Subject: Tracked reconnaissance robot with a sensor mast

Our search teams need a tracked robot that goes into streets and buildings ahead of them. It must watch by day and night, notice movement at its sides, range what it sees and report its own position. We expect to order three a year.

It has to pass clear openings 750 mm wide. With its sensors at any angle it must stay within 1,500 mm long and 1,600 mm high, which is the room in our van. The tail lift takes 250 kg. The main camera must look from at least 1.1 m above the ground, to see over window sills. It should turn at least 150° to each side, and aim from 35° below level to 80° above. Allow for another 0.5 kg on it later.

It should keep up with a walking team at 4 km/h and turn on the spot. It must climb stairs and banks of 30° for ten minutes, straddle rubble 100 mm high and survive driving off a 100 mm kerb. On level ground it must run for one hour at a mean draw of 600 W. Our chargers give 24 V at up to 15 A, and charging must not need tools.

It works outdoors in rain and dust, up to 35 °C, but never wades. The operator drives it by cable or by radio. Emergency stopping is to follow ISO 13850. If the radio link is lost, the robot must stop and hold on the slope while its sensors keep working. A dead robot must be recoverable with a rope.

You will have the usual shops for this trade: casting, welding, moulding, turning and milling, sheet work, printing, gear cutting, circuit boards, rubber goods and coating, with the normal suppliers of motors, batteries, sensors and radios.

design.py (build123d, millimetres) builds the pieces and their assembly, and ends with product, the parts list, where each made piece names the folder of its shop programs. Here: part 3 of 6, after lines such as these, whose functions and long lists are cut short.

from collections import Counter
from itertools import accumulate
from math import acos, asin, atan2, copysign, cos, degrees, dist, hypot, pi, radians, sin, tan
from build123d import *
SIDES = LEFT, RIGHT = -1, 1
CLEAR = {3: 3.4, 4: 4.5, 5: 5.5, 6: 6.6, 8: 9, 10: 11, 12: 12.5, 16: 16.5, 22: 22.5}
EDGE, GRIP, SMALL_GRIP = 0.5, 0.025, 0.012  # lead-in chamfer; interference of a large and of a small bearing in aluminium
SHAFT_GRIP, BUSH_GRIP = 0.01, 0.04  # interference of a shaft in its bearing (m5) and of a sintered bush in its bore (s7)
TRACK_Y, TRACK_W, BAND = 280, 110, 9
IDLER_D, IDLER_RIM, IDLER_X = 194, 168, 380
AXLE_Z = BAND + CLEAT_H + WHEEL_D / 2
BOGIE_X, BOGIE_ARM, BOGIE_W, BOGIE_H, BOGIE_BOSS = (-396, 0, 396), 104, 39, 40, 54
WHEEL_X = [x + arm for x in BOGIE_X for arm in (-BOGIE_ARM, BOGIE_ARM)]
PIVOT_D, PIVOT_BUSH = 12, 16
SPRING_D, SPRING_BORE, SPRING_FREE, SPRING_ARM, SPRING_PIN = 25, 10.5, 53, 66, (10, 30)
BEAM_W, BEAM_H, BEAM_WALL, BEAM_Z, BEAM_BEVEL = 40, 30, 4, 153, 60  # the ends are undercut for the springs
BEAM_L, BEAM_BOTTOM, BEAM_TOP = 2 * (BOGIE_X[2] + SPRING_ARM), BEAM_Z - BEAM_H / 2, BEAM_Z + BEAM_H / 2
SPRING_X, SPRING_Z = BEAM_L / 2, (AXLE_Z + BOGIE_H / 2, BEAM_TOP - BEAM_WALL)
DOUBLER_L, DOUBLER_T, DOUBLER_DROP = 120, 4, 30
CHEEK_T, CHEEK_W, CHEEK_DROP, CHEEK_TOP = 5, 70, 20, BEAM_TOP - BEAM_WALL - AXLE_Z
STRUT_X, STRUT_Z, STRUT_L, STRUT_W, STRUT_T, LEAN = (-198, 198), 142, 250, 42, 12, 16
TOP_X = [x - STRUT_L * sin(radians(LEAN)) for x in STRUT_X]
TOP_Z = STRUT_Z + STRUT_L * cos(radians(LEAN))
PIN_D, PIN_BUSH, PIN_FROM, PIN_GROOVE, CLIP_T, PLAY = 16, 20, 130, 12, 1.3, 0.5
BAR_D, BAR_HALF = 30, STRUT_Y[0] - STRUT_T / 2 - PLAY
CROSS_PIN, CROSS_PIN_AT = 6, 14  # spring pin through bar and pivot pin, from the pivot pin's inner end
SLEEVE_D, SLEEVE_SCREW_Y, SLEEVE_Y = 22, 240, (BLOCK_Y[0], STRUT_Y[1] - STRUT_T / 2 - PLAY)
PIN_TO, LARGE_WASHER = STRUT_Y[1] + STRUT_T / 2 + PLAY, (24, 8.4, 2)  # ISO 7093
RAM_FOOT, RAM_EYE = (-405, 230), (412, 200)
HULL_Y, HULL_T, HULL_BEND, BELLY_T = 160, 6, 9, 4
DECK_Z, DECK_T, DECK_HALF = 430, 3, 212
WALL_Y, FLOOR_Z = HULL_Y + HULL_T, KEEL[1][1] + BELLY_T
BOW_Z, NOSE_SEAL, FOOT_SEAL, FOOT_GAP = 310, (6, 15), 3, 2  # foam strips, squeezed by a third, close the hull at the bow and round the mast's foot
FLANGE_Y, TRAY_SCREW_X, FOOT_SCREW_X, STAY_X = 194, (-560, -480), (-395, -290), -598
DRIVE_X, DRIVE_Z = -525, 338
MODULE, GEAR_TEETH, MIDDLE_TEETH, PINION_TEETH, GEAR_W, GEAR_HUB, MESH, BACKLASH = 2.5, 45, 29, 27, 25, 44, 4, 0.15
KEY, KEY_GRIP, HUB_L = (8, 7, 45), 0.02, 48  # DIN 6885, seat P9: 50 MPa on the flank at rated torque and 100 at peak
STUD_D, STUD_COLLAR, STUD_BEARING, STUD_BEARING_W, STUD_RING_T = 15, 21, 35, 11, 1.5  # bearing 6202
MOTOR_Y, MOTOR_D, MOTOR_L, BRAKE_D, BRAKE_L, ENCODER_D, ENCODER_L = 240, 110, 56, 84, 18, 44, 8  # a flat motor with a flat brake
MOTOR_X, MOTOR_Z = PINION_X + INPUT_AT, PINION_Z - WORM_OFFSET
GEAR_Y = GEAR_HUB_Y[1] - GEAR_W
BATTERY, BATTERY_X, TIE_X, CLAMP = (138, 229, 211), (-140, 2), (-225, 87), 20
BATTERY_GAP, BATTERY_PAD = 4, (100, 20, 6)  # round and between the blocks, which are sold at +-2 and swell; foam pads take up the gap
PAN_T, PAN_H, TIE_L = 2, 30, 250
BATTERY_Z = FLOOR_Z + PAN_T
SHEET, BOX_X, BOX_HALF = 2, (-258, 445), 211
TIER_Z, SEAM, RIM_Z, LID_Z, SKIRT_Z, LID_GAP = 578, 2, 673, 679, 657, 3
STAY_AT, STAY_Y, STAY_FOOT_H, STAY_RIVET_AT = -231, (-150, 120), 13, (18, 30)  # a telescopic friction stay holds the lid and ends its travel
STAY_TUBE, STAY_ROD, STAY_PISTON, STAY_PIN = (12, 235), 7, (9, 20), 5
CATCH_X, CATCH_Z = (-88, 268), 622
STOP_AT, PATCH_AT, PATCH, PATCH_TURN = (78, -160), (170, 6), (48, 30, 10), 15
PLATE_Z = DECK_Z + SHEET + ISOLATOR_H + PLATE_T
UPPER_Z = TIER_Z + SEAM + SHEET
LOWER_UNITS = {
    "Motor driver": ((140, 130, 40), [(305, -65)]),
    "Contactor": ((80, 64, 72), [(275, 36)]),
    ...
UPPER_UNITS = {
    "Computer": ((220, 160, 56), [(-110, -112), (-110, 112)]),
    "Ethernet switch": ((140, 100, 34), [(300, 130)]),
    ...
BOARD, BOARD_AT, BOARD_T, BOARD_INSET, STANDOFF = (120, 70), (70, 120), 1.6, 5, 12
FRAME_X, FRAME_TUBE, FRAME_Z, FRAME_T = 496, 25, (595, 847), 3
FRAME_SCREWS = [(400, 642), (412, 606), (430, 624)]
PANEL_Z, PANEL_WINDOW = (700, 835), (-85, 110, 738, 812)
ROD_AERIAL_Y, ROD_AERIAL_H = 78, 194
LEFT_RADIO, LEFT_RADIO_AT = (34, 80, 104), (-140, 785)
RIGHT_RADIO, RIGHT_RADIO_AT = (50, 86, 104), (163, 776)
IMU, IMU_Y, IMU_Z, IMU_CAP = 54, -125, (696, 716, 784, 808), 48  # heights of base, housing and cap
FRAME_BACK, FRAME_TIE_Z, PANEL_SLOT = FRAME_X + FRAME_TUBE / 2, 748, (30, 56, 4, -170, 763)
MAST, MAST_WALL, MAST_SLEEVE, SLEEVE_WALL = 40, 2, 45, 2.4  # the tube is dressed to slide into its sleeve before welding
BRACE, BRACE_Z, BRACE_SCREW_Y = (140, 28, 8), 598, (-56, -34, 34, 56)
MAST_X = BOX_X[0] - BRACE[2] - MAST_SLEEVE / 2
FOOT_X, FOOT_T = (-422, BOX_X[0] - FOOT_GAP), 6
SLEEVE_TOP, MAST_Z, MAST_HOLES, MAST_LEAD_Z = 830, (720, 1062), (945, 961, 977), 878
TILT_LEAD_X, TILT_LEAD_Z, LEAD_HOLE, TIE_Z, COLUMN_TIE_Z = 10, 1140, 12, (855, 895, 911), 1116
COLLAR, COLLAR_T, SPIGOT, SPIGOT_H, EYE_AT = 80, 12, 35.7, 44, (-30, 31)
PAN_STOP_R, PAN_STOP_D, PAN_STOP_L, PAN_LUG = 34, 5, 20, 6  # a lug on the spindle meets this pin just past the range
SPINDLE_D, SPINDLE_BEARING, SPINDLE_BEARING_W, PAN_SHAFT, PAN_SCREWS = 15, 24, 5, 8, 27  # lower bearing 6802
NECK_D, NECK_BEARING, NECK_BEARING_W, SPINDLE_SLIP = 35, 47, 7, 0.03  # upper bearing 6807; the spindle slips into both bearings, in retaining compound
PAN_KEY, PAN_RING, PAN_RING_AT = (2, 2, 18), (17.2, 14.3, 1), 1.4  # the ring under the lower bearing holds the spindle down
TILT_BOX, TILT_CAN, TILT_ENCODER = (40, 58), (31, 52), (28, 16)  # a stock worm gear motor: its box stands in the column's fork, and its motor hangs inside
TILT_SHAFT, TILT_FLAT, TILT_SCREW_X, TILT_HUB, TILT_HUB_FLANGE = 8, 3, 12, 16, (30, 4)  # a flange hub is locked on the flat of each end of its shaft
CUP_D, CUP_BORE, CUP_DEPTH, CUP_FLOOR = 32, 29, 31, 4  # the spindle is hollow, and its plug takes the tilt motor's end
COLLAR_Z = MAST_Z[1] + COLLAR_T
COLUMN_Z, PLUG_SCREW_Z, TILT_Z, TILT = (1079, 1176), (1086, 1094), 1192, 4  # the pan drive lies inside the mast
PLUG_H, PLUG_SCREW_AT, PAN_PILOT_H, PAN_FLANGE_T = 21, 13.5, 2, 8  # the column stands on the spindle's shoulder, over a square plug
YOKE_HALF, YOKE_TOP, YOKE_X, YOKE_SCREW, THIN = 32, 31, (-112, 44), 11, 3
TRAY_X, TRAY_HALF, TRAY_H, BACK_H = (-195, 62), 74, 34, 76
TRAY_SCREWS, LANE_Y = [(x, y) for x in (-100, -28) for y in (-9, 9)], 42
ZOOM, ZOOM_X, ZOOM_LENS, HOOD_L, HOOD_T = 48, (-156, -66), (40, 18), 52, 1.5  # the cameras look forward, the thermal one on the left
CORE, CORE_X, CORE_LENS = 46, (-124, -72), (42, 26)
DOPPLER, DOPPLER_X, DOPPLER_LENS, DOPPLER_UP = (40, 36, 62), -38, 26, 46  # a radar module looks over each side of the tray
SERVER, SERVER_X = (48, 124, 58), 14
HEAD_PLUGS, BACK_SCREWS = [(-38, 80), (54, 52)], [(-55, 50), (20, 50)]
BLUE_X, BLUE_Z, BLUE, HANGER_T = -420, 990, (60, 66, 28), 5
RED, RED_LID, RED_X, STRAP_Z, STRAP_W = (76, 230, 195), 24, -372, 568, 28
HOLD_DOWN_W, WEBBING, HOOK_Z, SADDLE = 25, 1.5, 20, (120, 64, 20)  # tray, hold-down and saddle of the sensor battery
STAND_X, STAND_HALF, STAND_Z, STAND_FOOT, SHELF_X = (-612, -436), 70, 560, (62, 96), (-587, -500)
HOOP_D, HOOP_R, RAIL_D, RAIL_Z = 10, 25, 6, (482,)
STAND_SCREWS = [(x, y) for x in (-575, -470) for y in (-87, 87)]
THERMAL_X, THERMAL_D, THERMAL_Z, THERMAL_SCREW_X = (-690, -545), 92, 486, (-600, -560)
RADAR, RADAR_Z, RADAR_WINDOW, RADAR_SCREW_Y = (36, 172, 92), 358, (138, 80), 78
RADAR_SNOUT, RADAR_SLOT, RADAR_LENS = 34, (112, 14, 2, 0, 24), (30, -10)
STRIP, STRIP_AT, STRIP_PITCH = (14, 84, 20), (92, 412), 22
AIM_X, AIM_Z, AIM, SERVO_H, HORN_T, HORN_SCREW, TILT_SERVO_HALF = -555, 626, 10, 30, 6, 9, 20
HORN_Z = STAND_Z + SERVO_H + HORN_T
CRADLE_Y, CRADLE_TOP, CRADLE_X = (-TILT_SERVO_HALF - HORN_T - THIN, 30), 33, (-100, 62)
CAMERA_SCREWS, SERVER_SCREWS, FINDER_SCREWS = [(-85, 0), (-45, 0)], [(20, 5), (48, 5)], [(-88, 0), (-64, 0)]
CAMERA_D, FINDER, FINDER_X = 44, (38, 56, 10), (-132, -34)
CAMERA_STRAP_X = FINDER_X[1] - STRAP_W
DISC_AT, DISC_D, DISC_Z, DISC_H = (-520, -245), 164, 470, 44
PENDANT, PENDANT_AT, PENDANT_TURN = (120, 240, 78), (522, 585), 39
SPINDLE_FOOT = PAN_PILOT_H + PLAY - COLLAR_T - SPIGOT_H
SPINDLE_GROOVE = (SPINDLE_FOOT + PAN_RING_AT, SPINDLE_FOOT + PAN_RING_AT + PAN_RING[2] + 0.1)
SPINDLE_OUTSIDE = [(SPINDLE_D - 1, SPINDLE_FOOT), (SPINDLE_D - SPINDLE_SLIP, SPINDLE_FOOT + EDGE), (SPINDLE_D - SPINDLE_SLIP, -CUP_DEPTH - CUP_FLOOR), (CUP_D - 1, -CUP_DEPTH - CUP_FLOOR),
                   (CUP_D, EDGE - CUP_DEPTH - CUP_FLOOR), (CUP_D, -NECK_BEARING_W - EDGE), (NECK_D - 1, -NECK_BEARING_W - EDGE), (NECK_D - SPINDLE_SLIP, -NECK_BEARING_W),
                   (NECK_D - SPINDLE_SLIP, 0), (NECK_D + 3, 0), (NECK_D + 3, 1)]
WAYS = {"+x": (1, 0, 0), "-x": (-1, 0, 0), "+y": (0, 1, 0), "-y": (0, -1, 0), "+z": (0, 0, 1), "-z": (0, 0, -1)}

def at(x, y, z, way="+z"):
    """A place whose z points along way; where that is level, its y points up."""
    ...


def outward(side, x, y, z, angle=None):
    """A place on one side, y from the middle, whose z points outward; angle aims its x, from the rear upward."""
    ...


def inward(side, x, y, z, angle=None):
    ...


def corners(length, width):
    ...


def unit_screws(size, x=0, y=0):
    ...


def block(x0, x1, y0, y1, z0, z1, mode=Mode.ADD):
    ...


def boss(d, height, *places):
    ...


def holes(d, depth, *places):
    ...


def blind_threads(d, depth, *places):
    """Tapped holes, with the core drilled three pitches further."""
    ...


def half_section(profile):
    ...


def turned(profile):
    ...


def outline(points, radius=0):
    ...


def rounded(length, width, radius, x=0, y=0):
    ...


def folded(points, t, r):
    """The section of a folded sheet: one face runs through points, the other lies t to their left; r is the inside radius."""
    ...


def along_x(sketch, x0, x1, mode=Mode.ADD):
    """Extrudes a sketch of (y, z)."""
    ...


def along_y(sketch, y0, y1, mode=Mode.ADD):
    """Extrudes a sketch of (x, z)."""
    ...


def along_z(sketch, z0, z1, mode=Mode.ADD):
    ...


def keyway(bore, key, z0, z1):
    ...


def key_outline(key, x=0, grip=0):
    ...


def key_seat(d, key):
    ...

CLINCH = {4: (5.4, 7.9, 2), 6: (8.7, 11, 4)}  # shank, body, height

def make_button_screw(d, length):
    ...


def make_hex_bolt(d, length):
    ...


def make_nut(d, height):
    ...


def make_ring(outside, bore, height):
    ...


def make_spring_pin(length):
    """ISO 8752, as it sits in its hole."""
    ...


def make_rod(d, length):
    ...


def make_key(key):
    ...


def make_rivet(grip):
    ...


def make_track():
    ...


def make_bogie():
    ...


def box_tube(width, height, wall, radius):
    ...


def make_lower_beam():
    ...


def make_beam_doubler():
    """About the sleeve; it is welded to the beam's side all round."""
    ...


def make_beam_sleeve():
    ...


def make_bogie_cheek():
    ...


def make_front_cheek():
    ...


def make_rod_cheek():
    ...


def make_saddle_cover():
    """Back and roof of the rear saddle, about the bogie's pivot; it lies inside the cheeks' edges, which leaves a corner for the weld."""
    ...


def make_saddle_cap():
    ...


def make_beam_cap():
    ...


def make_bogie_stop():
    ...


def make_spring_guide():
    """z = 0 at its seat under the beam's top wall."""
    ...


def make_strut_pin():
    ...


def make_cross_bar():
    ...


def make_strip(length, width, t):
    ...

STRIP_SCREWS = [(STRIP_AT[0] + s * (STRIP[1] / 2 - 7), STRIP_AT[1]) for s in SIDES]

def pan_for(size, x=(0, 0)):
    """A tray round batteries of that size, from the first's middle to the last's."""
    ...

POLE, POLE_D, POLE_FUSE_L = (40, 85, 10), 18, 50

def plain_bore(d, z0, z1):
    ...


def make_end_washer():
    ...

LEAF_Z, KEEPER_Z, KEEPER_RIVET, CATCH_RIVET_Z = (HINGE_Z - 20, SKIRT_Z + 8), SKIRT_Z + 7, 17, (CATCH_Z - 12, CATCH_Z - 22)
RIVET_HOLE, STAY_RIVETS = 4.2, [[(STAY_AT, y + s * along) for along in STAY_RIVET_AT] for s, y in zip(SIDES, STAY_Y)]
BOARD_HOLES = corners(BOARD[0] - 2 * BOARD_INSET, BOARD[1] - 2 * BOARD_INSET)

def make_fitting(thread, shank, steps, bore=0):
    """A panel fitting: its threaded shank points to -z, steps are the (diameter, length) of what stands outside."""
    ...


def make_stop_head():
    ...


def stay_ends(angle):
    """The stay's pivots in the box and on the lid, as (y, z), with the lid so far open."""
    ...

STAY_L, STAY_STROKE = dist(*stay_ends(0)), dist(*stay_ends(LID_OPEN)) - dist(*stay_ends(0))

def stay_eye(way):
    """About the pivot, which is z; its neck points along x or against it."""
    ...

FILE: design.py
def make_stay_tube():
    d, length = STAY_TUBE
    with BuildPart() as tube:
        stay_eye(1)
        boss(d, length - 14, at(14, 0, 0, "+x"))
        holes(STAY_PISTON[0] + 0.05, length - 28, at(length - 10, 0, 0, "+x"))
        holes(STAY_ROD + 0.1, 10, at(length, 0, 0, "+x"))
    return tube.part


def make_stay_rod():
    """Its friction piston meets the tube's mouth when the lid is open."""
    piston = STAY_TUBE[1] - 10 - STAY_STROKE - STAY_L
    with BuildPart() as rod:
        stay_eye(-1)
        boss(STAY_ROD, -piston - 14, at(-14, 0, 0, "-x"))
        boss(*STAY_PISTON, at(piston, 0, 0, "-x"))
    return rod.part


CATCH_OUT, CATCH_REACH = 13, KEEPER_Z + 3 - CATCH_Z


def make_catch_base():
    """On the wall, which is z = 0; y is up."""
    with BuildPart() as base:
        along_z(rounded(24, 36, 3, 0, -10), 0, 4)
        block(-6, 6, -4, 4, 4, CATCH_OUT)
        boss(8, 12, at(-6, 0, CATCH_OUT, "+x"))
        boss(3, 22, at(-11, 0, CATCH_OUT, "+x"))
        block(7, 11, -26, -20, 4, CATCH_OUT - 3)
        holes(RIVET_HOLE, 4, *[(0, z - CATCH_Z, 4) for z in CATCH_RIVET_Z])
    return base.part


def make_catch_loop():
    with BuildPart() as loop:
        along_z(rounded(22, CATCH_REACH + 9, 3, 0, CATCH_REACH / 2 + 0.5), CATCH_OUT - 3, CATCH_OUT + 3)
        block(-6.1, 6.1, -5, CATCH_REACH, 0, 2 * CATCH_OUT, Mode.SUBTRACT)
        holes(3.05, 22, at(11, 0, CATCH_OUT, "+x"))
    return loop.part


def make_catch_keeper():
    tip = CATCH_OUT + 2 - LID_GAP - SHEET
    with BuildPart() as keeper:
        along_z(rounded(44, 13, 2), 0, 4)
        along_x(outline([(-3, 4), (3, 4), (3, tip - 3), (0, tip), (-3, tip)]), -5, 5)  # its ramp draws the lid onto the gasket
        holes(RIVET_HOLE, 4, *[(s * KEEPER_RIVET, 0, 4) for s in SIDES])
    return keeper.part


def make_puck(d, height):
    with BuildPart() as puck:
        boss(d, height, (0, 0))
        fillet(puck.edges().sort_by(Axis.Z)[-1], height / 3)
    return puck.part


def make_patch_antenna():
    with BuildPart() as patch:
        along_z(rounded(*PATCH[:2], 7), 0, PATCH[2])
        fillet(patch.edges().group_by(Axis.Z)[-1], 3)
        boss(6, 8, at(-PATCH[0] / 2, 0, 3.5, "-x"))
    return patch.part


# ---------------------------------------------------------------- antenna frame

UPRIGHT_Y, UPRIGHT_L, AERIAL_Y = BOX_HALF - FRAME_TUBE / 2, FRAME_Z[1] - FRAME_TUBE - FRAME_Z[0], (-ROD_AERIAL_Y, 0, ROD_AERIAL_Y)
RADIO_SCREWS = [(y + s * 20, z) for y, z in ((LEFT_RADIO_AT[0], 804), (RIGHT_RADIO_AT[0] - 12, 790)) for s in SIDES]
IMU_SCREWS = [(IMU_Y + s * 16, IMU_Z[1] - 8) for s in SIDES]


def make_frame_upright():
    with BuildPart() as upright:
        along_z(box_tube(FRAME_TUBE, FRAME_TUBE, 2, 2), 0, UPRIGHT_L)
    return upright.part


def make_frame_bar():
    with BuildPart() as bar:
        along_y(box_tube(FRAME_TUBE, FRAME_TUBE, 2, 2), -BOX_HALF, BOX_HALF)
        holes(CLEAR[12], FRAME_TUBE, *[(0, y, FRAME_TUBE / 2) for y in AERIAL_Y])
    return bar.part


def make_frame_bracket():
    with BuildPart() as bracket:
        along_z(outline([(388, FRAME_Z[0]), (FRAME_X + 6, FRAME_Z[0]), (FRAME_X + 6, SKIRT_Z - 3), (388, SKIRT_Z - 3)], 3), -FRAME_T / 2, FRAME_T / 2)
        holes(CLEAR[5], FRAME_T, *[(x, z, FRAME_T / 2) for x, z in FRAME_SCREWS])
    return bracket.part


def make_radio_panel():
    """x is the robot's y, and y its z."""
    y0, y1, z0, z1 = PANEL_WINDOW
    with BuildPart() as panel:
        along_z(rounded(2 * BOX_HALF - 14, PANEL_Z[1] - PANEL_Z[0], 3, 0, sum(PANEL_Z) / 2), 0, FRAME_T)
        along_z(rounded(y1 - y0, z1 - z0, 22, (y0 + y1) / 2, (z0 + z1) / 2), 0, FRAME_T, Mode.SUBTRACT)
        along_z(rounded(*PANEL_SLOT), 0, FRAME_T, Mode.SUBTRACT)
        holes(CLEAR[4], FRAME_T, *[(y, z, FRAME_T) for y, z in RADIO_SCREWS + IMU_SCREWS])
    return panel.part


def make_radio(size, centre, screws, aerials):
    """Its back on x = 0; aerials are (y, steps of diameter and length)."""
    depth, width, height = size
    with BuildPart() as radio:
        along_z(rounded(depth, width, 4, depth / 2), -height / 2, height / 2)
        with Locations((depth, 0, 0)), GridLocations(0, width / 6, 1, 5):
            Box(3, 4, height - 16, mode=Mode.SUBTRACT)
        for y, steps in aerials:
            for (d, length), z in zip(steps, accumulate([height / 2] + [length for _, length in steps])):
                boss(d, length, (14, y, z))
        boss(12, 16, *[at(depth / 2, s * 18, -height / 2, "-z") for s in SIDES])
        holes(4, 9, *[at(0, y - centre[0], z - centre[1], "-x") for y, z in screws])
    return radio.part


def make_inertial_base():
    """About the unit's upright axis; z is the height over the ground."""
    with BuildPart() as base:
        along_z(rounded(IMU, IMU, 4), *IMU_Z[:2])
        holes(4, 9, *[at(IMU / 2, y - IMU_Y, z, "+x") for y, z in IMU_SCREWS])
    return base.part


def make_inertial_unit():
    with BuildPart() as unit:
        along_z(rounded(IMU, IMU, 8), *IMU_Z[1:3])
        fillet(unit.edges().group_by(Axis.Z)[-1], 2)
    return unit.part


# ---------------------------------------------------------------- mast

FOOT_Z, SPIGOT_SCREW_Z, FORK_Z = DECK_Z - DECK_T + FOOT_T, MAST_Z[1] - 29, TILT_Z + TILT_BOX[0] / 2 - TILT_BOX[1]
HANGER_SCREWS = [(-29, -9), (-29, 9)]


def make_mast_foot():
    """It lies on the hull's flanges between nose tray and deck, so that either comes off alone."""
    with BuildPart() as foot:
        along_z(rounded(FOOT_X[1] - FOOT_X[0], 2 * DECK_HALF, 2, sum(FOOT_X) / 2), -FOOT_T, 0)
        holes(CLEAR[6], FOOT_T, *[(x, s * FLANGE_Y) for x in FOOT_SCREW_X for s in SIDES])
    return foot.part


def make_foot_seal():
    return make_strip(2 * DECK_HALF - 4, FOOT_T, FOOT_SEAL)


def make_mast_brace():
    with BuildPart() as brace:
        along_z(rounded(*BRACE[:2], 4), 0, BRACE[2])
        holes(7, BRACE[2], *[(y, 0, BRACE[2]) for y in BRACE_SCREW_Y])
    return brace.part


def make_mast_sleeve():
    with BuildPart() as sleeve:
        along_z(box_tube(MAST_SLEEVE, MAST_SLEEVE, SLEEVE_WALL, SLEEVE_WALL), 0, SLEEVE_TOP - FOOT_Z)
        holes(6, SLEEVE_WALL, at(-MAST_SLEEVE / 2, 0, 8, "-x"))  # drain
    return sleeve.part


def make_mast_tube():
    """z is the height over the ground."""
    with BuildPart() as tube:
        along_z(box_tube(MAST, MAST, MAST_WALL, MAST_WALL), *MAST_Z)
        holes(7, MAST_WALL, *[at(MAST / 2, 0, z, "+x") for z in MAST_HOLES])
        holes(LEAD_HOLE, MAST_WALL, at(0, MAST / 2, MAST_LEAD_Z, "+y"))
        holes(CLEAR[4], MAST, at(0, MAST / 2, SPIGOT_SCREW_Z, "+y"))
    return tube.part


COLLAR_H = COLLAR_T + SPIGOT_H
LOWER_SEAT = COLLAR_H + SPINDLE_GROOVE[1] + SPINDLE_BEARING_W  # it also takes the motor's pilot
NECK_SEAT, SPINDLE_SEAT, NECK_RELIEF, COLLAR_WAIST = NECK_BEARING - GRIP, SPINDLE_BEARING - SMALL_GRIP, (NECK_BEARING - 4, NECK_BEARING_W + 1), 20
CUP_ROOM = (CUP_D + 1, CUP_DEPTH + CUP_FLOOR + 1)
COLLAR_BORE = [(NECK_SEAT + 0.6, 0), (NECK_SEAT, -0.3), (NECK_SEAT, -NECK_BEARING_W), (NECK_RELIEF[0], -NECK_BEARING_W), (NECK_RELIEF[0], -NECK_RELIEF[1]), (CUP_ROOM[0], -NECK_RELIEF[1]),
               (CUP_ROOM[0], -CUP_ROOM[1]), (COLLAR_WAIST, -CUP_ROOM[1]), (COLLAR_WAIST, LOWER_SEAT - COLLAR_H), (SPINDLE_SEAT, LOWER_SEAT - COLLAR_H), (SPINDLE_SEAT, 0.3 - COLLAR_H),
               (SPINDLE_SEAT + 0.6, -COLLAR_H)]


def make_mast_collar():
    """z = 0 on its top."""
    with BuildPart() as collar:
        along_z(rounded(COLLAR, COLLAR, 6), -COLLAR_T, 0)
        along_z(rounded(SPIGOT, SPIGOT, 2), -COLLAR_H, -COLLAR_T)
        revolve(half_section([(0, 0), *COLLAR_BORE, (0, -COLLAR_H)]), Axis.Z, mode=Mode.SUBTRACT)
        blind_threads(3, 10, *[at(x, y, -COLLAR_H, "-z") for x, y in corners(PAN_SCREWS, PAN_SCREWS)])
        holes(6, COLLAR_T, *[(EYE_AT[0], s * EYE_AT[1]) for s in SIDES])
        holes(4, COLLAR_T, *HANGER_SCREWS)
        holes(PAN_STOP_D, COLLAR_T, (PAN_STOP_R, 0))
        holes(4, SPIGOT, at(0, SPIGOT / 2, SPIGOT_SCREW_Z - COLLAR_Z, "+y"))
    return collar.part


def make_pan_motor():
    with BuildPart() as motor:
        along_z(rounded(35, 35, 3), -PAN_FLANGE_T, 0)
        turned([(0, -108), (28, -108), (28, -92), (30, -92), (30, -46), (32, -46), (32, 0), (SPINDLE_BEARING - 0.03, 0), (SPINDLE_BEARING - 0.03, PAN_PILOT_H), (0, PAN_PILOT_H)])
        holes(PAN_SHAFT + 0.1, 20 + PAN_PILOT_H, (0, 0, PAN_PILOT_H))
        holes(CLEAR[3], PAN_FLANGE_T, *corners(PAN_SCREWS, PAN_SCREWS))
    return motor.part


PAN_KEY_Z = PAN_PILOT_H + 2 + PAN_KEY[2] / 2


def make_pan_output():
    with BuildPart() as shaft:
        boss(PAN_SHAFT - 0.02, COLLAR_H - CUP_DEPTH - 1 + 19.5, (0, 0, -19.5))
        along_x(key_outline(PAN_KEY, PAN_KEY_Z, KEY_GRIP), key_seat(PAN_SHAFT, PAN_KEY), PAN_SHAFT, Mode.SUBTRACT)
    return shaft.part


SHOULDER_Z, PLUG_THREAD = COLUMN_Z[0] - COLLAR_Z, 7


def plug_screws(half, z=0):
    """One in each corner of the plug, two across and two along the robot, so that the column cannot rock about either pair."""
    low, high = (z + height - COLLAR_Z for height in PLUG_SCREW_Z)
    return [at(-PLUG_SCREW_AT, -half, low, "-y"), at(PLUG_SCREW_AT, half, low, "+y"), at(-half, PLUG_SCREW_AT, high, "-x"), at(half, -PLUG_SCREW_AT, high, "+x")]


def spindle_shoulder():
    """The column's seat, and the lug for the stop pin."""
    reach = PAN_STOP_R + 3
    with BuildSketch() as shape:
        RectangleRounded(MAST, MAST, MAST_WALL)
        with Locations((-reach / 2, 0)):
            RectangleRounded(reach, PAN_LUG, 1)
        fillet([v for v in shape.vertices() if abs(v.X + MAST / 2) < 0.01 and abs(v.Y) < PAN_LUG], 9)
    return shape.sketch


def make_pan_spindle():
    with BuildPart() as spindle:
        turned([(0, SPINDLE_FOOT), *SPINDLE_OUTSIDE, (0, SPINDLE_OUTSIDE[-1][1])])
        revolve(half_section([(d, z) for d, way in ((PAN_RING[1], 1), (CUP_D, -1)) for z in SPINDLE_GROOVE[::way]]), Axis.Z, mode=Mode.SUBTRACT)
        along_z(spindle_shoulder(), SPINDLE_OUTSIDE[-1][1], SHOULDER_Z)
        along_z(rounded(SPIGOT, SPIGOT, 2), SHOULDER_Z, SHOULDER_Z + PLUG_H)
        chamfer(spindle.edges().group_by(Axis.Z)[-1], EDGE)
        revolve(half_section([(0, SHOULDER_Z + PLUG_H), *plain_bore(CUP_BORE, 0, SHOULDER_Z + PLUG_H)[:2], (CUP_BORE, -CUP_DEPTH), (0, -CUP_DEPTH)]), Axis.Z, mode=Mode.SUBTRACT)
        holes(PAN_SHAFT, -CUP_DEPTH - SPINDLE_FOOT, (0, 0, -CUP_DEPTH))
        keyway(PAN_SHAFT, PAN_KEY, SPINDLE_FOOT, -CUP_DEPTH)
        blind_threads(4, PLUG_THREAD, *plug_screws(SPIGOT / 2))
    return spindle.part

def make_spindle_ring():
    with BuildPart() as ring:
        turned([(PAN_RING[1], 0), (PAN_RING[0], 0), (PAN_RING[0], PAN_RING[2]), (PAN_RING[1], PAN_RING[2])])
        block(-PAN_RING[0], 0, -1, 1, 0, PAN_RING[2], Mode.SUBTRACT)
    return ring.part


def fork_screws(half, z=0):
    return [outward(s, x, half, z + FORK_Z + 10) for s in SIDES for x in (-TILT_SCREW_X, TILT_SCREW_X)]


def make_pan_column():
    """Its front and rear walls are cut away at the top, which leaves a fork for the tilt gearbox."""
    with BuildPart() as column:
        along_z(box_tube(MAST, MAST, MAST_WALL, MAST_WALL), *COLUMN_Z)
        block(-MAST, MAST, MAST_WALL - MAST / 2, MAST / 2 - MAST_WALL, FORK_Z, COLUMN_Z[1], Mode.SUBTRACT)
        holes(CLEAR[4], MAST_WALL, *plug_screws(MAST / 2, COLLAR_Z), *fork_screws(MAST / 2))
        holes(LEAD_HOLE, MAST_WALL, at(TILT_LEAD_X, MAST / 2, TILT_LEAD_Z, "+y"))  # lead of the tilt motor
    return column.part


def make_tilt_motor():
    """About the tilt axis."""
    seat = FORK_Z - TILT_Z
    with BuildPart() as motor:
        along_y(rounded(*TILT_BOX, 1, 0, seat + TILT_BOX[1] / 2), -SPIGOT / 2, SPIGOT / 2)
        along_y(rounded(TILT_BOX[0], 2 * TILT_BOX[1], 8, 0, seat), -MAST, MAST, Mode.INTERSECT)
        boss(TILT_HUB, MAST, at(0, -MAST / 2, 0, "+y"))
        boss(*TILT_CAN, at(0, 0, seat, "-z"))
        boss(*TILT_ENCODER, at(0, 0, seat - TILT_CAN[1], "-z"))
        holes(TILT_SHAFT + 0.05, MAST, at(0, MAST / 2, 0, "+y"))
        holes(4, 9, *fork_screws(SPIGOT / 2, -TILT_Z))
    return motor.part


HUB_FROM = MAST / 2 + PLAY
HUB_SCREW_Y = (HUB_FROM + YOKE_HALF - TILT_HUB_FLANGE[1]) / 2


def make_tilt_output():
    with BuildPart() as output:
        boss(TILT_SHAFT - 0.02, 2 * YOKE_HALF - 2, at(0, 1 - YOKE_HALF, 0, "+y"))
        for s in SIDES:
            block(-TILT_SHAFT, TILT_SHAFT, s * HUB_FROM, s * YOKE_HALF, TILT_FLAT, TILT_SHAFT, Mode.SUBTRACT)
    return output.part


def make_tilt_hub():
    """z is the distance from the head's middle; its set screw comes from +y."""
    d, t = TILT_HUB_FLANGE
    with BuildPart() as hub:
        turned([(TILT_HUB, HUB_FROM), (TILT_HUB, YOKE_HALF - t), (d, YOKE_HALF - t), (d, YOKE_HALF), *plain_bore(TILT_SHAFT, HUB_FROM, YOKE_HALF)])
        holes(4, t, *[(s * YOKE_SCREW, 0, YOKE_HALF) for s in SIDES])
        holes(4, TILT_HUB / 2, at(0, TILT_HUB / 2, HUB_SCREW_Y, "+y"))
    return hub.part


# ---------------------------------------------------------------- head: about the tilt axis

PACK_Z = YOKE_TOP + SHEET
ZOOM_AT, CORE_AT = Pos(ZOOM_X[0], LANE_Y, PACK_Z + ZOOM / 2), Pos(CORE_X[0], -LANE_Y, PACK_Z + CORE / 2)
DOPPLERS_AT, SERVER_AT = [Pos(DOPPLER_X, s * LANE_Y, PACK_Z) * Rot(0, 0, 90 - 90 * s) for s in SIDES], Pos(SERVER_X, 0, PACK_Z)


def camera_feet(side, x):
    """Two tapped holes under a camera of that square section, from the middle of its front face."""
    return [at(along, 0, -side / 2, "-z") for along in (12, x[1] - x[0] - 12)]


DOPPLER_FEET, SERVER_FEET = [at(s * 12, 0, 0, "-z") for s in SIDES], [at(x, y, 0, "-z") for x, y in unit_screws(SERVER)]
MODULE_FEET = [place * foot for places, feet in (([ZOOM_AT], camera_feet(ZOOM, ZOOM_X)), ([CORE_AT], camera_feet(CORE, CORE_X)), (DOPPLERS_AT, DOPPLER_FEET), ([SERVER_AT], SERVER_FEET))
               for place in places for foot in feet]


def make_head_yoke():
    half, bend = YOKE_HALF + THIN, YOKE_TOP - 3 * THIN
    with BuildPart() as yoke:
        along_x(folded([(half, -18), (half, YOKE_TOP), (-half, YOKE_TOP), (-half, -18)], THIN, THIN), *YOKE_X)
        along_y(outline([(YOKE_X[0], YOKE_TOP + 1), (YOKE_X[0], bend - 3), (-46, bend - 7), (-20, -18), (20, -18), (YOKE_X[1], bend - 3), (YOKE_X[1], YOKE_TOP + 1)]), -half, half, Mode.INTERSECT)
        holes(CLEAR[4], THIN, *[(x, y, YOKE_TOP) for x, y in TRAY_SCREWS], *[outward(s, x, half, 0) for s in SIDES for x in (-YOKE_SCREW, YOKE_SCREW)])
    return yoke.part


def make_head_tray():
    """A channel, with a flange at its rear for the back plate."""
    top, back = YOKE_TOP + TRAY_H, TRAY_X[1] - 2 * SHEET
    with BuildPart() as head:
        along_x(folded([(-TRAY_HALF, top), (-TRAY_HALF, YOKE_TOP), (TRAY_HALF, YOKE_TOP), (TRAY_HALF, top)], SHEET, SHEET), TRAY_X[0], back - SHEET)
        along_y(folded([(0, YOKE_TOP), (TRAY_X[1], YOKE_TOP), (TRAY_X[1], top)], SHEET, SHEET), 2 * SHEET - TRAY_HALF, TRAY_HALF - 2 * SHEET)
        holes(CLINCH[4][0], SHEET, *[(x, y, PACK_Z) for x, y in TRAY_SCREWS])
        holes(CLEAR[4], SHEET, *[foot.position for foot in MODULE_FEET], *[at(TRAY_X[1], y, z, "+x") for y, z in BACK_SCREWS])
        holes(CLEAR[16], SHEET, at(TRAY_X[1], *HEAD_PLUGS[1], "+x"))
    return head.part


def make_head_plate():
    with BuildPart() as plate:
        along_z(rounded(2 * TRAY_HALF + 2, BACK_H, 2, 0, YOKE_TOP + BACK_H / 2), 0, THIN)
        holes(CLEAR[16], THIN, *[(y, z, THIN) for y, z in HEAD_PLUGS])
        holes(CLEAR[4], THIN, *[(y, z, THIN) for y, z in BACK_SCREWS])
    return plate.part


def camera_body(side, x, lens):
    """About the middle of its front face; the lens barrel points to -x, and its glass lies 4 behind the rim."""
    d, length = lens
    along_x(rounded(side, side, 6), 0, x[1] - x[0])
    boss(d - 6, length, at(0, 0, 0, "-x"))
    boss(d, 12, at(12 - length, 0, 0, "-x"))
    holes(d - 8, 7, at(-length, 0, 0, "-x"))
    holes(4, 9, *camera_feet(side, x))


def make_head_camera():
    with BuildPart() as camera:
        camera_body(ZOOM, ZOOM_X, ZOOM_LENS)
    return camera.part


def make_camera_hood():
    """The camera's sun shield: half a tube on a clip ring round the lens."""
    d, length = ZOOM_LENS
    with BuildPart() as hood:
        boss(ZOOM + 2 * HOOD_T, HOOD_L, at(0, 0, 0, "-x"))
        holes(ZOOM, HOOD_L, at(-HOOD_L, 0, 0, "-x"))
        block(-HOOD_L, 0, -ZOOM, ZOOM, -ZOOM, -6, Mode.SUBTRACT)
        boss(ZOOM + HOOD_T, length - 13, at(0, 0, 0, "-x"))
        block(-HOOD_L, 0, -ZOOM, ZOOM, -ZOOM, 2 - ZOOM / 2, Mode.SUBTRACT)
        holes(d - 6, length, at(-length, 0, 0, "-x"))
    return hood.part


def make_head_thermal_camera():
    with BuildPart() as camera:
        camera_body(CORE, CORE_X, CORE_LENS)
        with Locations(((CORE_X[1] - CORE_X[0]) / 2, 0, CORE / 2 + 3)), GridLocations(9, 0, 5, 1):
            Box(3, CORE - 14, 6)
    return camera.part


def make_radar_module():
    """Its lens antenna looks along +y."""
    length, depth, height = DOPPLER
    with BuildPart() as module:
        along_y(rounded(length, height, 4, 0, height / 2), -depth / 2, depth / 2)
        boss(DOPPLER_LENS + 4, 8, at(0, depth / 2, DOPPLER_UP, "+y"))
        holes(DOPPLER_LENS, 5, at(0, depth / 2 + 8, DOPPLER_UP, "+y"))
        holes(4, 9, *DOPPLER_FEET)
    return module.part


def make_sensor_hanger():
    """From the mast's axis at ground level."""
    web, tip = -COLLAR / 2 - 14, BLUE_X - MAST_X - 26
    with BuildPart() as hanger:
        along_y(folded([(-MAST / 2 - 2, MAST_Z[1]), (web, MAST_Z[1]), (web, BLUE_Z), (tip, BLUE_Z)], HANGER_T, 1.5 * HANGER_T), -18, 18)
        holes(CLEAR[4], HANGER_T, *[(x, y, MAST_Z[1]) for x, y in HANGER_SCREWS], *[(BLUE_X - MAST_X + s * 16, 0, BLUE_Z) for s in SIDES])
    return hanger.part


def make_mast_sensor():
    with BuildPart() as sensor:
        along_z(rounded(*BLUE[:2], 8), 0, BLUE[2])
        boss(16, 4, *[at(-BLUE[0] / 2, s * 14, BLUE[2] / 2, "-x") for s in SIDES])
        holes(4, 9, *[at(s * 16, 0, 0, "-z") for s in SIDES])
    return sensor.part


def make_sensor_battery():
    with BuildPart() as battery:
        along_z(rounded(*RED[:2], 8), 0, RED[2] - RED_LID)
        along_z(rounded(RED[0] + 4, RED[1] + 4, 10), RED[2] - RED_LID, RED[2])
        fillet(battery.edges().group_by(Axis.Z)[-1], 4)
        fillet(battery.edges().group_by(Axis.Z)[0], 3)
        boss(14, 8, *[(15, s * 90, RED[2]) for s in SIDES])
    return battery.part


RED_Z, RED_TRAY_HALF = FOOT_Z + PAN_T, RED[0] / 2 + BATTERY_GAP + PAN_T


def make_sensor_tray():
    with BuildPart() as pan:
        pan_for(RED)
        along_x(rounded(HOLD_DOWN_W + 4, 4, 1, 0, HOOK_Z - 2), -RED[0], RED[0], Mode.SUBTRACT)
    return pan.part


def make_hold_down():
    """Webbing over the sensor battery, hooked into the tray at both ends."""
    x, lid, top = RED_TRAY_HALF, RED[0] / 2 + 2, PAN_T + RED[2]

    def loop(t, radius):
        half = [(x + t, HOOK_Z - t), (x + t, PAN_H), (lid + t, top - RED_LID), (lid + t, top + t)]
        return outline([(s * u, z) for s in SIDES for u, z in half[::s]], radius)

    with BuildPart() as strap:
        along_y(loop(WEBBING, WEBBING), -HOLD_DOWN_W / 2, HOLD_DOWN_W / 2)
        along_y(loop(0, 0), -HOLD_DOWN_W, HOLD_DOWN_W, Mode.SUBTRACT)
        block(PAN_T - x, x - PAN_T, -HOLD_DOWN_W, HOLD_DOWN_W, 0, PAN_H, Mode.SUBTRACT)
    return strap.part


def make_battery_saddle():
    """Fills the gap between the sensor battery and the mast, which is on the axis; the hold-down passes through its notch."""
    back, face, horn = RED_X + RED[0] / 2 - MAST_X, -MAST_SLEEVE / 2, 8
    with BuildPart() as saddle:
        along_z(outline([(back, -SADDLE[0] / 2), (face + horn, -SADDLE[1] / 2), (face + horn, SADDLE[1] / 2), (back, SADDLE[0] / 2)], 2), -SADDLE[2] / 2, SADDLE[2] / 2)
        block(face, 0, face, -face, -SADDLE[2], SADDLE[2], Mode.SUBTRACT)
        block(back, back + BATTERY_GAP + 5, -HOLD_DOWN_W / 2 - 3, HOLD_DOWN_W / 2 + 3, -SADDLE[2], SADDLE[2], Mode.SUBTRACT)
    return saddle.part


def make_battery_strap():
    """Webbing round the sensor battery and the mast."""
    def loop(t):
        x0, x1, y = RED_X - RED[0] / 2 - t, RED_X + RED[0] / 2 + t, RED[1] / 2 + t
        back, half = MAST_X + MAST_SLEEVE / 2 + t, MAST_SLEEVE / 2 + t
        return outline([(x0, -y), (x1, -y), (x1, 20 - y), (back, -half), (back, half), (x1, y - 20), (x1, y), (x0, y)], 4 + t)

    with BuildPart() as strap:
        along_z(loop(WEBBING), -STRAP_W / 2, STRAP_W / 2)
        along_z(loop(0), -STRAP_W / 2, STRAP_W / 2, Mode.SUBTRACT)
    return strap.part


def make_tie(inside):
    with BuildSketch() as outside:
        add(inside)
        offset(amount=1)
    with BuildPart() as tie:
        along_z(outside.sketch, 0, 5)
        along_z(inside, 0, 5, Mode.SUBTRACT)
    return tie.part


def make_mast_tie():
    """Round the mast and the cables that run down both its sides."""
    half = MAST / 2
    return make_tie(outline([(-half, -half - 1), (0, -half - 11), (half, -half - 1), (half, half + 11), (0, half + 18), (-half, half + 6)], 3))


def make_frame_tie():
    """Round the left upright, and through the slot in the radio panel."""
    x0, x1, y0, y1 = FRAME_X - FRAME_TUBE / 2, FRAME_BACK + FRAME_T, -BOX_HALF, PANEL_SLOT[3] - PANEL_SLOT[0] / 2
    return make_tie(outline([(x0, y0), (x1, y0), (x1, y1), (x0, y1)]))


# ---------------------------------------------------------------- nose

SERVO_SCREWS, AIM_H = [(-14, 0), (22, 0)], AIM_Z - HORN_Z
TILT_SERVO_SCREWS = [(-11, 0), (11, 0)]


HOOP_Z = (DECK_Z + THIN, STAND_Z + HOOP_D / 2)


def make_nose_hoop():
    """One side of the nose's open frame; z is the height over the ground."""
    with BuildPart() as hoop:
        with BuildLine(Plane.XZ) as path:
            FilletPolyline(*[(x, z) for x, s in zip(STAND_X, SIDES[::-1]) for z in HOOP_Z[::s]], radius=HOOP_R)
        with BuildSketch(Plane.XY.offset(HOOP_Z[0])), Locations((STAND_X[0], 0)):
            Circle(HOOP_D / 2)
        sweep(path=path.line)
    return hoop.part


RAIL_L = STAND_X[1] - STAND_X[0] + RAIL_D


def make_nose_rail():
    return make_rod(RAIL_D, RAIL_L)


def make_nose_foot():
    """As it lies on the right; the left one is turned over."""
    with BuildPart() as foot:
        along_z(rounded(STAND_X[1] - STAND_X[0] + HOOP_D + 4, STAND_FOOT[1] - STAND_FOOT[0], 3, sum(STAND_X) / 2, sum(STAND_FOOT) / 2), -THIN / 2, THIN / 2)
        holes(CLEAR[5], THIN, *[(x, y, THIN / 2) for x, y in STAND_SCREWS if y > 0])
    return foot.part


def make_nose_shelf():
    """It hangs under both hoops, and carries the pan servo."""
    with BuildPart() as shelf:
        along_z(rounded(SHELF_X[1] - SHELF_X[0], 2 * STAND_HALF + HOOP_D, 4, sum(SHELF_X) / 2), -THIN, 0)
        holes(CLEAR[4], THIN, *[(AIM_X + x, y) for x, y in SERVO_SCREWS])
    return shelf.part


def make_thermal_camera():
    """z points forward from its back, y up."""
    length, d = THERMAL_X[1] - THERMAL_X[0], THERMAL_D
    with BuildPart() as camera:
        turned([(0, 0), (d - 10, 0), (d, 5), (d, 70), (d + 6, 70), (d + 6, 82), (d - 6, 82), (d - 6, length - 22), (d - 28, length), (48, length), (48, length - 5), (0, length - 5)])
        block(-20, 20, DECK_Z - THERMAL_Z, 0, 5, 68)
        holes(5, 11, *[at(0, DECK_Z - THERMAL_Z, THERMAL_X[1] - x, "-y") for x in THERMAL_SCREW_X])
    return camera.part


def make_radar():
    """Its flange lies behind the nose plate, which ends at x = 0, and its snout stands out through the window."""
    face = -DECK_T - RADAR_SNOUT
    with BuildPart() as radar:
        along_x(rounded(*RADAR[1:], 4), 0, RADAR[0])
        along_x(rounded(RADAR_WINDOW[0] - 1, RADAR_WINDOW[1] - 1, 4), face, 0)
        chamfer(radar.edges().group_by(Axis.X)[0], 2)
        along_x(rounded(*RADAR_SLOT), face, face + 4, Mode.SUBTRACT)
        boss(RADAR_LENS[0] + 6, 3, at(face, 0, RADAR_LENS[1], "-x"))
        holes(RADAR_LENS[0], 5, at(face - 3, 0, RADAR_LENS[1], "-x"))
        holes(6, 2, *[at(face, y, z, "-x") for y in (-58, 58) for z in (-29, 6)])
        holes(4, 9, *[at(0, s * RADAR_SCREW_Y, 0, "-x") for s in SIDES])
    return radar.part


def make_radar_window():
    with BuildPart() as window:
        along_x(rounded(*RADAR_SLOT), 1, 4)
    return window.part


def make_socket_strip():
    """On the nose plate, which is x = 0."""
    with BuildPart() as strip:
        along_x(rounded(*STRIP[1:], 3), -STRIP[0], 0)
        holes(13, 4, *[at(-STRIP[0], k * STRIP_PITCH, 0, "-x") for k in (-1, 0, 1)])
        holes(4, 9, *[at(0, y - STRIP_AT[0], 0, "+x") for y, _ in STRIP_SCREWS])
    return strip.part


def make_pan_servo():
    with BuildPart() as servo:
        along_z(rounded(62, 46, 6, 5), 0, SERVO_H)
        holes(12.1, 12, (0, 0, SERVO_H))
        holes(4, 9, *[at(x, y, 0, "-z") for x, y in SERVO_SCREWS])
    return servo.part


def make_servo_horn():
    with BuildPart() as horn:
        turned([(0, -11.5), (12, -11.5), (12, 0.1), (28, 0.1), (28, HORN_T), (0, HORN_T)])
        holes(4, HORN_T, *[(s * HORN_SCREW, 0, HORN_T) for s in SIDES])
    return horn.part


def make_pan_bracket():
    """On the pan horn, which is z = 0."""
    back = TILT_SERVO_HALF + THIN
    with BuildPart() as bracket:
        along_x(folded([(-16, 0), (back, 0), (back, AIM_H + 14)], THIN, THIN), -19, 19)
        holes(CLEAR[4], THIN, *[(s * HORN_SCREW, 0, THIN) for s in SIDES], *[at(x, back, AIM_H + z, "+y") for x, z in TILT_SERVO_SCREWS])
    return bracket.part


def make_tilt_servo():
    with BuildPart() as servo:
        along_y(rounded(42, 44, 12), -TILT_SERVO_HALF, TILT_SERVO_HALF)
        holes(12.1, 12, at(0, -TILT_SERVO_HALF, 0, "-y"))
        holes(4, 9, *[at(x, TILT_SERVO_HALF, z, "+y") for x, z in TILT_SERVO_SCREWS])
    return servo.part


def make_camera_cradle():
    """About the nose unit's tilt axis."""
    with BuildPart() as cradle:
        along_x(folded([(CRADLE_Y[1], CRADLE_TOP), (CRADLE_Y[0], CRADLE_TOP), (CRADLE_Y[0], -17)], THIN, THIN), *CRADLE_X)
        along_y(outline([(18, -18), (CRADLE_X[1] + 1, -18), (CRADLE_X[1] + 1, 14), (40, 14)]), CRADLE_Y[0], 0, Mode.SUBTRACT)
        holes(CLEAR[4], THIN, *[(x, y, CRADLE_TOP) for x, y in CAMERA_SCREWS + SERVER_SCREWS],
              *[at(x, CRADLE_Y[0], z, "-y") for x, z in FINDER_SCREWS + [(-HORN_SCREW, 0), (HORN_SCREW, 0)]])
    return cradle.part


CAMERA_H = CRADLE_TOP + 32


def make_nose_camera():
    with BuildPart() as camera:
        boss(CAMERA_D, 125, at(-8, 0, CAMERA_H, "-x"))
        boss(54, 22, at(-130, 0, CAMERA_H, "-x"))
        holes(46, 16, at(-152, 0, CAMERA_H, "-x"))
        block(-95, -35, -12, 12, CRADLE_TOP, CAMERA_H)
        holes(4, 9, *[at(x, y, CRADLE_TOP, "-z") for x, y in CAMERA_SCREWS])
    return camera.part


def finder_section():
    return rounded(*FINDER[:2], 5, CRADLE_Y[0] - FINDER[0] / 2, FINDER[2])


def make_camera_strap():
    """Drawn tight round camera, range finder and cradle."""
    left, low, high = CRADLE_Y[0] - FINDER[0], FINDER[2] - FINDER[1] / 2, FINDER[2] + FINDER[1] / 2
    edges = [(left, low), (CRADLE_Y[0] + THIN, low), (CRADLE_Y[1], CRADLE_TOP - THIN), (CRADLE_Y[1], CRADLE_TOP)]
    over = [(CAMERA_D / 2 * cos(radians(a)), CAMERA_H + CAMERA_D / 2 * sin(radians(a))) for a in (15, 75, 135)]
    with BuildSketch() as inside:
        with BuildLine():
            Polyline(over[2], (left, high), *edges, over[0])
            ThreePointArc(*over)
        make_face()
    with BuildSketch() as outside:
        add(inside.sketch)
        offset(amount=WEBBING)
    with BuildPart() as strap:
        along_x(outside.sketch, CAMERA_STRAP_X, CAMERA_STRAP_X + STRAP_W)
        along_x(inside.sketch, CAMERA_STRAP_X, CAMERA_STRAP_X + STRAP_W, Mode.SUBTRACT)
    return strap.part


def make_range_finder():
    with BuildPart() as finder:
        along_x(finder_section(), *FINDER_X)
        boss(18, 4, *[at(FINDER_X[0], CRADLE_Y[0] - 19, z, "-x") for z in (-2, 22)])
        block(-124, -106, CRADLE_Y[0] - 38, CRADLE_Y[0] - 36, -8, 28, Mode.SUBTRACT)
        holes(4, 9, *[at(x, CRADLE_Y[0], z, "+y") for x, z in FINDER_SCREWS])
    return finder.part


def make_video_server():
    with BuildPart() as server:
        along_y(outline([(6, CRADLE_TOP), (60, CRADLE_TOP), (42, CRADLE_TOP + 62), (6, CRADLE_TOP + 62)], 5), -22, 34)
        holes(4, 9, *[at(x, y, CRADLE_TOP, "-z") for x, y in SERVER_SCREWS])
    return server.part


def make_antenna_bracket():
    riser = -DECK_HALF - 2
    with BuildPart() as bracket:
        along_x(folded([(14 - FLANGE_Y, DECK_Z + THIN), (riser + THIN, DECK_Z + THIN), (riser + THIN, DISC_Z), (DISC_AT[1] - 30, DISC_Z)], THIN, THIN), TRAY_SCREW_X[0] - 12, TRAY_SCREW_X[1] + 12)
        holes(CLEAR[5], THIN, *[(x, -FLANGE_Y, DECK_Z + THIN) for x in TRAY_SCREW_X])
        holes(6, THIN, (*DISC_AT, DISC_Z))
    return bracket.part


def make_satellite_antenna():
    with BuildPart() as antenna:
        turned([(0, 0), (DISC_D - 10, 0), (DISC_D, 5), (DISC_D, 26), (DISC_D - 8, 30), (DISC_D - 14, DISC_H - 4), (DISC_D - 26, DISC_H), (0, DISC_H)])
        holes(6, 16, at(0, 0, 0, "-z"))
    return antenna.part


# ---------------------------------------------------------------- pendant


def make_pendant_case():
    with BuildPart() as case:
        along_z(rounded(*PENDANT[:2], 6), 0, PENDANT[2])
        for s in SIDES:
            boss(8, 50, (s * 44, PENDANT[1] / 2 - 5, PENDANT[2]))
        boss(9, 98, at(-49, PENDANT[1] / 2 - 5, PENDANT[2] + 50, "+x"))
    return case.part


def make_pendant_panel():
    with BuildPart() as panel:
        along_z(rounded(PENDANT[0] - 4, PENDANT[1] - 14, 5, 0, -5), 0, 2)
    return panel.part


def make_pendant_joystick():
    with BuildPart() as stick:
        turned([(0, 0), (40, 0), (36, 10), (10, 22), (10, 34), (20, 38), (20, 48), (0, 52)])
    return stick.part


# ---------------------------------------------------------------- assembly

HEAD = Pos(MAST_X, 0, TILT_Z) * Rot(0, -TILT, 0)
CRADLE = Pos(AIM_X, 0, AIM_Z) * Rot(0, -AIM, 0)
ON_PATCH = Pos(*PATCH_AT, LID_Z) * Rot(0, 0, PATCH_TURN)
PENDANT_TOP = Pos(*PENDANT_AT, PENDANT[2]) * Rot(0, 0, PENDANT_TURN)
COUNT = Counter()


def put(name, piece, places):
    COUNT[name] += len(places)
    return [place * piece for place in places]


def both(*places):
    """Each (place function, x, y, z and perhaps an angle) on the left side, then each on the right."""
    return [place(side, *rest) for side in SIDES for place, *rest in places]


def flat(side, x, y, z, angle=0):
    """A place for a plate that is drawn in x and z."""
    return at(x, side * y, z, "-y") * Rot(0, 0, angle)


def level(side, x, y, z, way="+z"):
    return at(x, side * y, z, way)


def ledge_at(x, y, way):
    """A place on the lower tier's rim whose x points into the box, and whose y points down."""
    return Location(Plane((x, y, TIER_Z), x_dir=WAYS[way], z_dir=Vector(WAYS[way]).cross(Vector(0, 0, -1))))


AXLES = [(s, x, z) for s in SIDES for x, z in [*[(x, AXLE_Z) for x in WHEEL_X], (IDLER_X, DRIVE_Z)]]


def on_axles(offset, height=None):
    """Two places on each axle, the outer one first; height picks the road wheels or the idlers."""
    return [place for s, x, z in AXLES if height in (None, z) for place in (outward(s, x, TRACK_Y + offset, z), inward(s, x, TRACK_Y - offset, z))]


if __name__ == "__main__":
    lower, upper = [(x, STRUT_Z) for x in STRUT_X], [(x, TOP_Z) for x in TOP_X]
    cheek_y = [TRACK_Y + s * (BEAM_W + CHEEK_T) / 2 for s in SIDES]
    pivots = [*[(x, AXLE_Z) for x in BOGIE_X], RAM_EYE]
    pivot_y = BEAM_W / 2 + CHEEK_T
    screw = {size: make_button_screw(*size) for size in [(3, 6), (4, 8), (4, 10), (4, 12), (5, 8), (5, 12), (5, 16), (6, 14), (6, 16), (8, 16)]}
    nut = {12: make_nut(12, 6), 16: make_nut(16, 8), 22: make_nut(22, 6)}
    bar, pin, washer, key = make_cross_bar(), make_strut_pin(), make_end_washer(), make_key(KEY)
    end_bolt, pin_bolt, large_washer, cross_pin = make_hex_bolt(10, 20), make_hex_bolt(8, 16), make_ring(*LARGE_WASHER), make_spring_pin(BAR_D)
    stop_head, horn, rivet, shackle_y, cross_pin_y = make_stop_head(), make_servo_horn(), make_rivet(4 + SHEET), HULL_Y + HULL_T / 2, PIN_FROM + CROSS_PIN_AT
    pole_x, battery_top, middle_bearings = (BATTERY_X[0] + POLE[0], BATTERY_X[1] - POLE[0]), BATTERY_Z + BATTERY[2], (GEAR_Y, GEAR_Y + GEAR_W - STUD_BEARING_W)
    unit = {name: (size, [Pos(x, y, z) for x, y in places]) for units, z in ((LOWER_UNITS, PLATE_Z), (UPPER_UNITS, UPPER_Z)) for name, (size, places) in units.items()}
    board_holes = [(BOARD_AT[0] + x, BOARD_AT[1] + y) for x, y in BOARD_HOLES]
    mast, collar, motor = Pos(MAST_X, 0, 0), Pos(MAST_X, 0, COLLAR_Z), [at(MOTOR_X, s * MOTOR_Y, MOTOR_Z, "+x") for s in SIDES]
    lamp, pad_z = make_fitting(12, 20, [(15, 2), (9, 4)]), FLOOR_Z + PAN_H - 2 - BATTERY_PAD[1] / 2
    pan_pads = ([inward(s, x, BATTERY[1] / 2 + BATTERY_GAP, pad_z) for s in SIDES for x in BATTERY_X]
                + [at(x + s * (BATTERY[0] / 2 + BATTERY_GAP), 0, pad_z, way) for s, x, way in zip(SIDES, BATTERY_X, ("+x", "-x"))])
    rear, front, inner_y, under_flange = BOX_X[1], BOX_X[0], BOX_HALF - SHEET, DECK_Z - DECK_T - HULL_T
    stay_way, short_rivet = (Vector(0, *stay_ends(0)[1]) - Vector(0, *stay_ends(0)[0])).normalized(), make_rivet(2 * SHEET)
    stay = [Location(Plane((STAY_AT, *pivot), x_dir=stay_way, z_dir=(1, 0, 0))) for pivot in stay_ends(0)]

    assembly = Compound(children=[
        *put("Track", make_track(), both((level, 0, TRACK_Y, 0))),  # Track
        *put("Lower beam", make_lower_beam(), both((level, 0, TRACK_Y, BEAM_Z))),  # Lower beam
        *put("Beam sleeve", make_beam_sleeve(), both(*[(outward, x, SLEEVE_Y[0], z) for x, z in lower])),  # Beam sleeve
        *put("Front cheek", make_front_cheek(), both(*[(flat, BOGIE_X[0], y, AXLE_Z) for y in cheek_y])),  # Front cheek
        *put("Middle cheek", make_bogie_cheek(), both(*[(flat, BOGIE_X[1], y, AXLE_Z) for y in cheek_y])),  # Middle cheek
        *put("Rod cheek", make_rod_cheek(), both(*[(flat, BOGIE_X[2], y, AXLE_Z) for y in cheek_y])),  # Rod cheek
        *put("Beam doubler", make_beam_doubler(), both(*[(flat, x, TRACK_Y + s * (BEAM_W + DOUBLER_T) / 2, z) for s in SIDES for x, z in lower])),  # Beam doubler
        *put("Saddle cap", make_saddle_cap(), both((level, BOGIE_X[0], TRACK_Y, BEAM_TOP))),  # Saddle cap
        *put("Saddle cover", make_saddle_cover(), both((level, BOGIE_X[2], TRACK_Y, AXLE_Z))),  # Saddle cover
        *put("Middle cap", make_beam_cap(), both((level, BOGIE_X[1], TRACK_Y, BEAM_TOP))),  # Middle cap
        *put("Bogie stop", make_bogie_stop(), both(*[(level, x, TRACK_Y, BEAM_BOTTOM) for x in WHEEL_X[1:-1]])),  # Bogie stop
        *put("Bogie spring", make_ring(SPRING_D, SPRING_BORE, SPRING_Z[1] - SPRING_Z[0]), both(*[(level, s * SPRING_X, TRACK_Y, SPRING_Z[0]) for s in SIDES])),  # Bogie spring
        *put("Spring guide", make_spring_guide(), both(*[(level, s * SPRING_X, TRACK_Y, SPRING_Z[1]) for s in SIDES])),  # Spring guide
        *put("Spring screw with thread lock", screw[6, 14], both(*[(level, s * SPRING_X, TRACK_Y, BEAM_TOP) for s in SIDES])),  # Spring screw with thread lock
        *put("Bogie", make_bogie(), both(*[(flat, x, TRACK_Y, AXLE_Z) for x in BOGIE_X])),  # Bogie
        *put("Bogie bush", make_ring(PIVOT_BUSH + BUSH_GRIP, PIVOT_D + 0.03, BOGIE_W), both(*[(outward, x, TRACK_Y - BOGIE_W / 2, AXLE_Z) for x in BOGIE_X])),  # Bogie bush
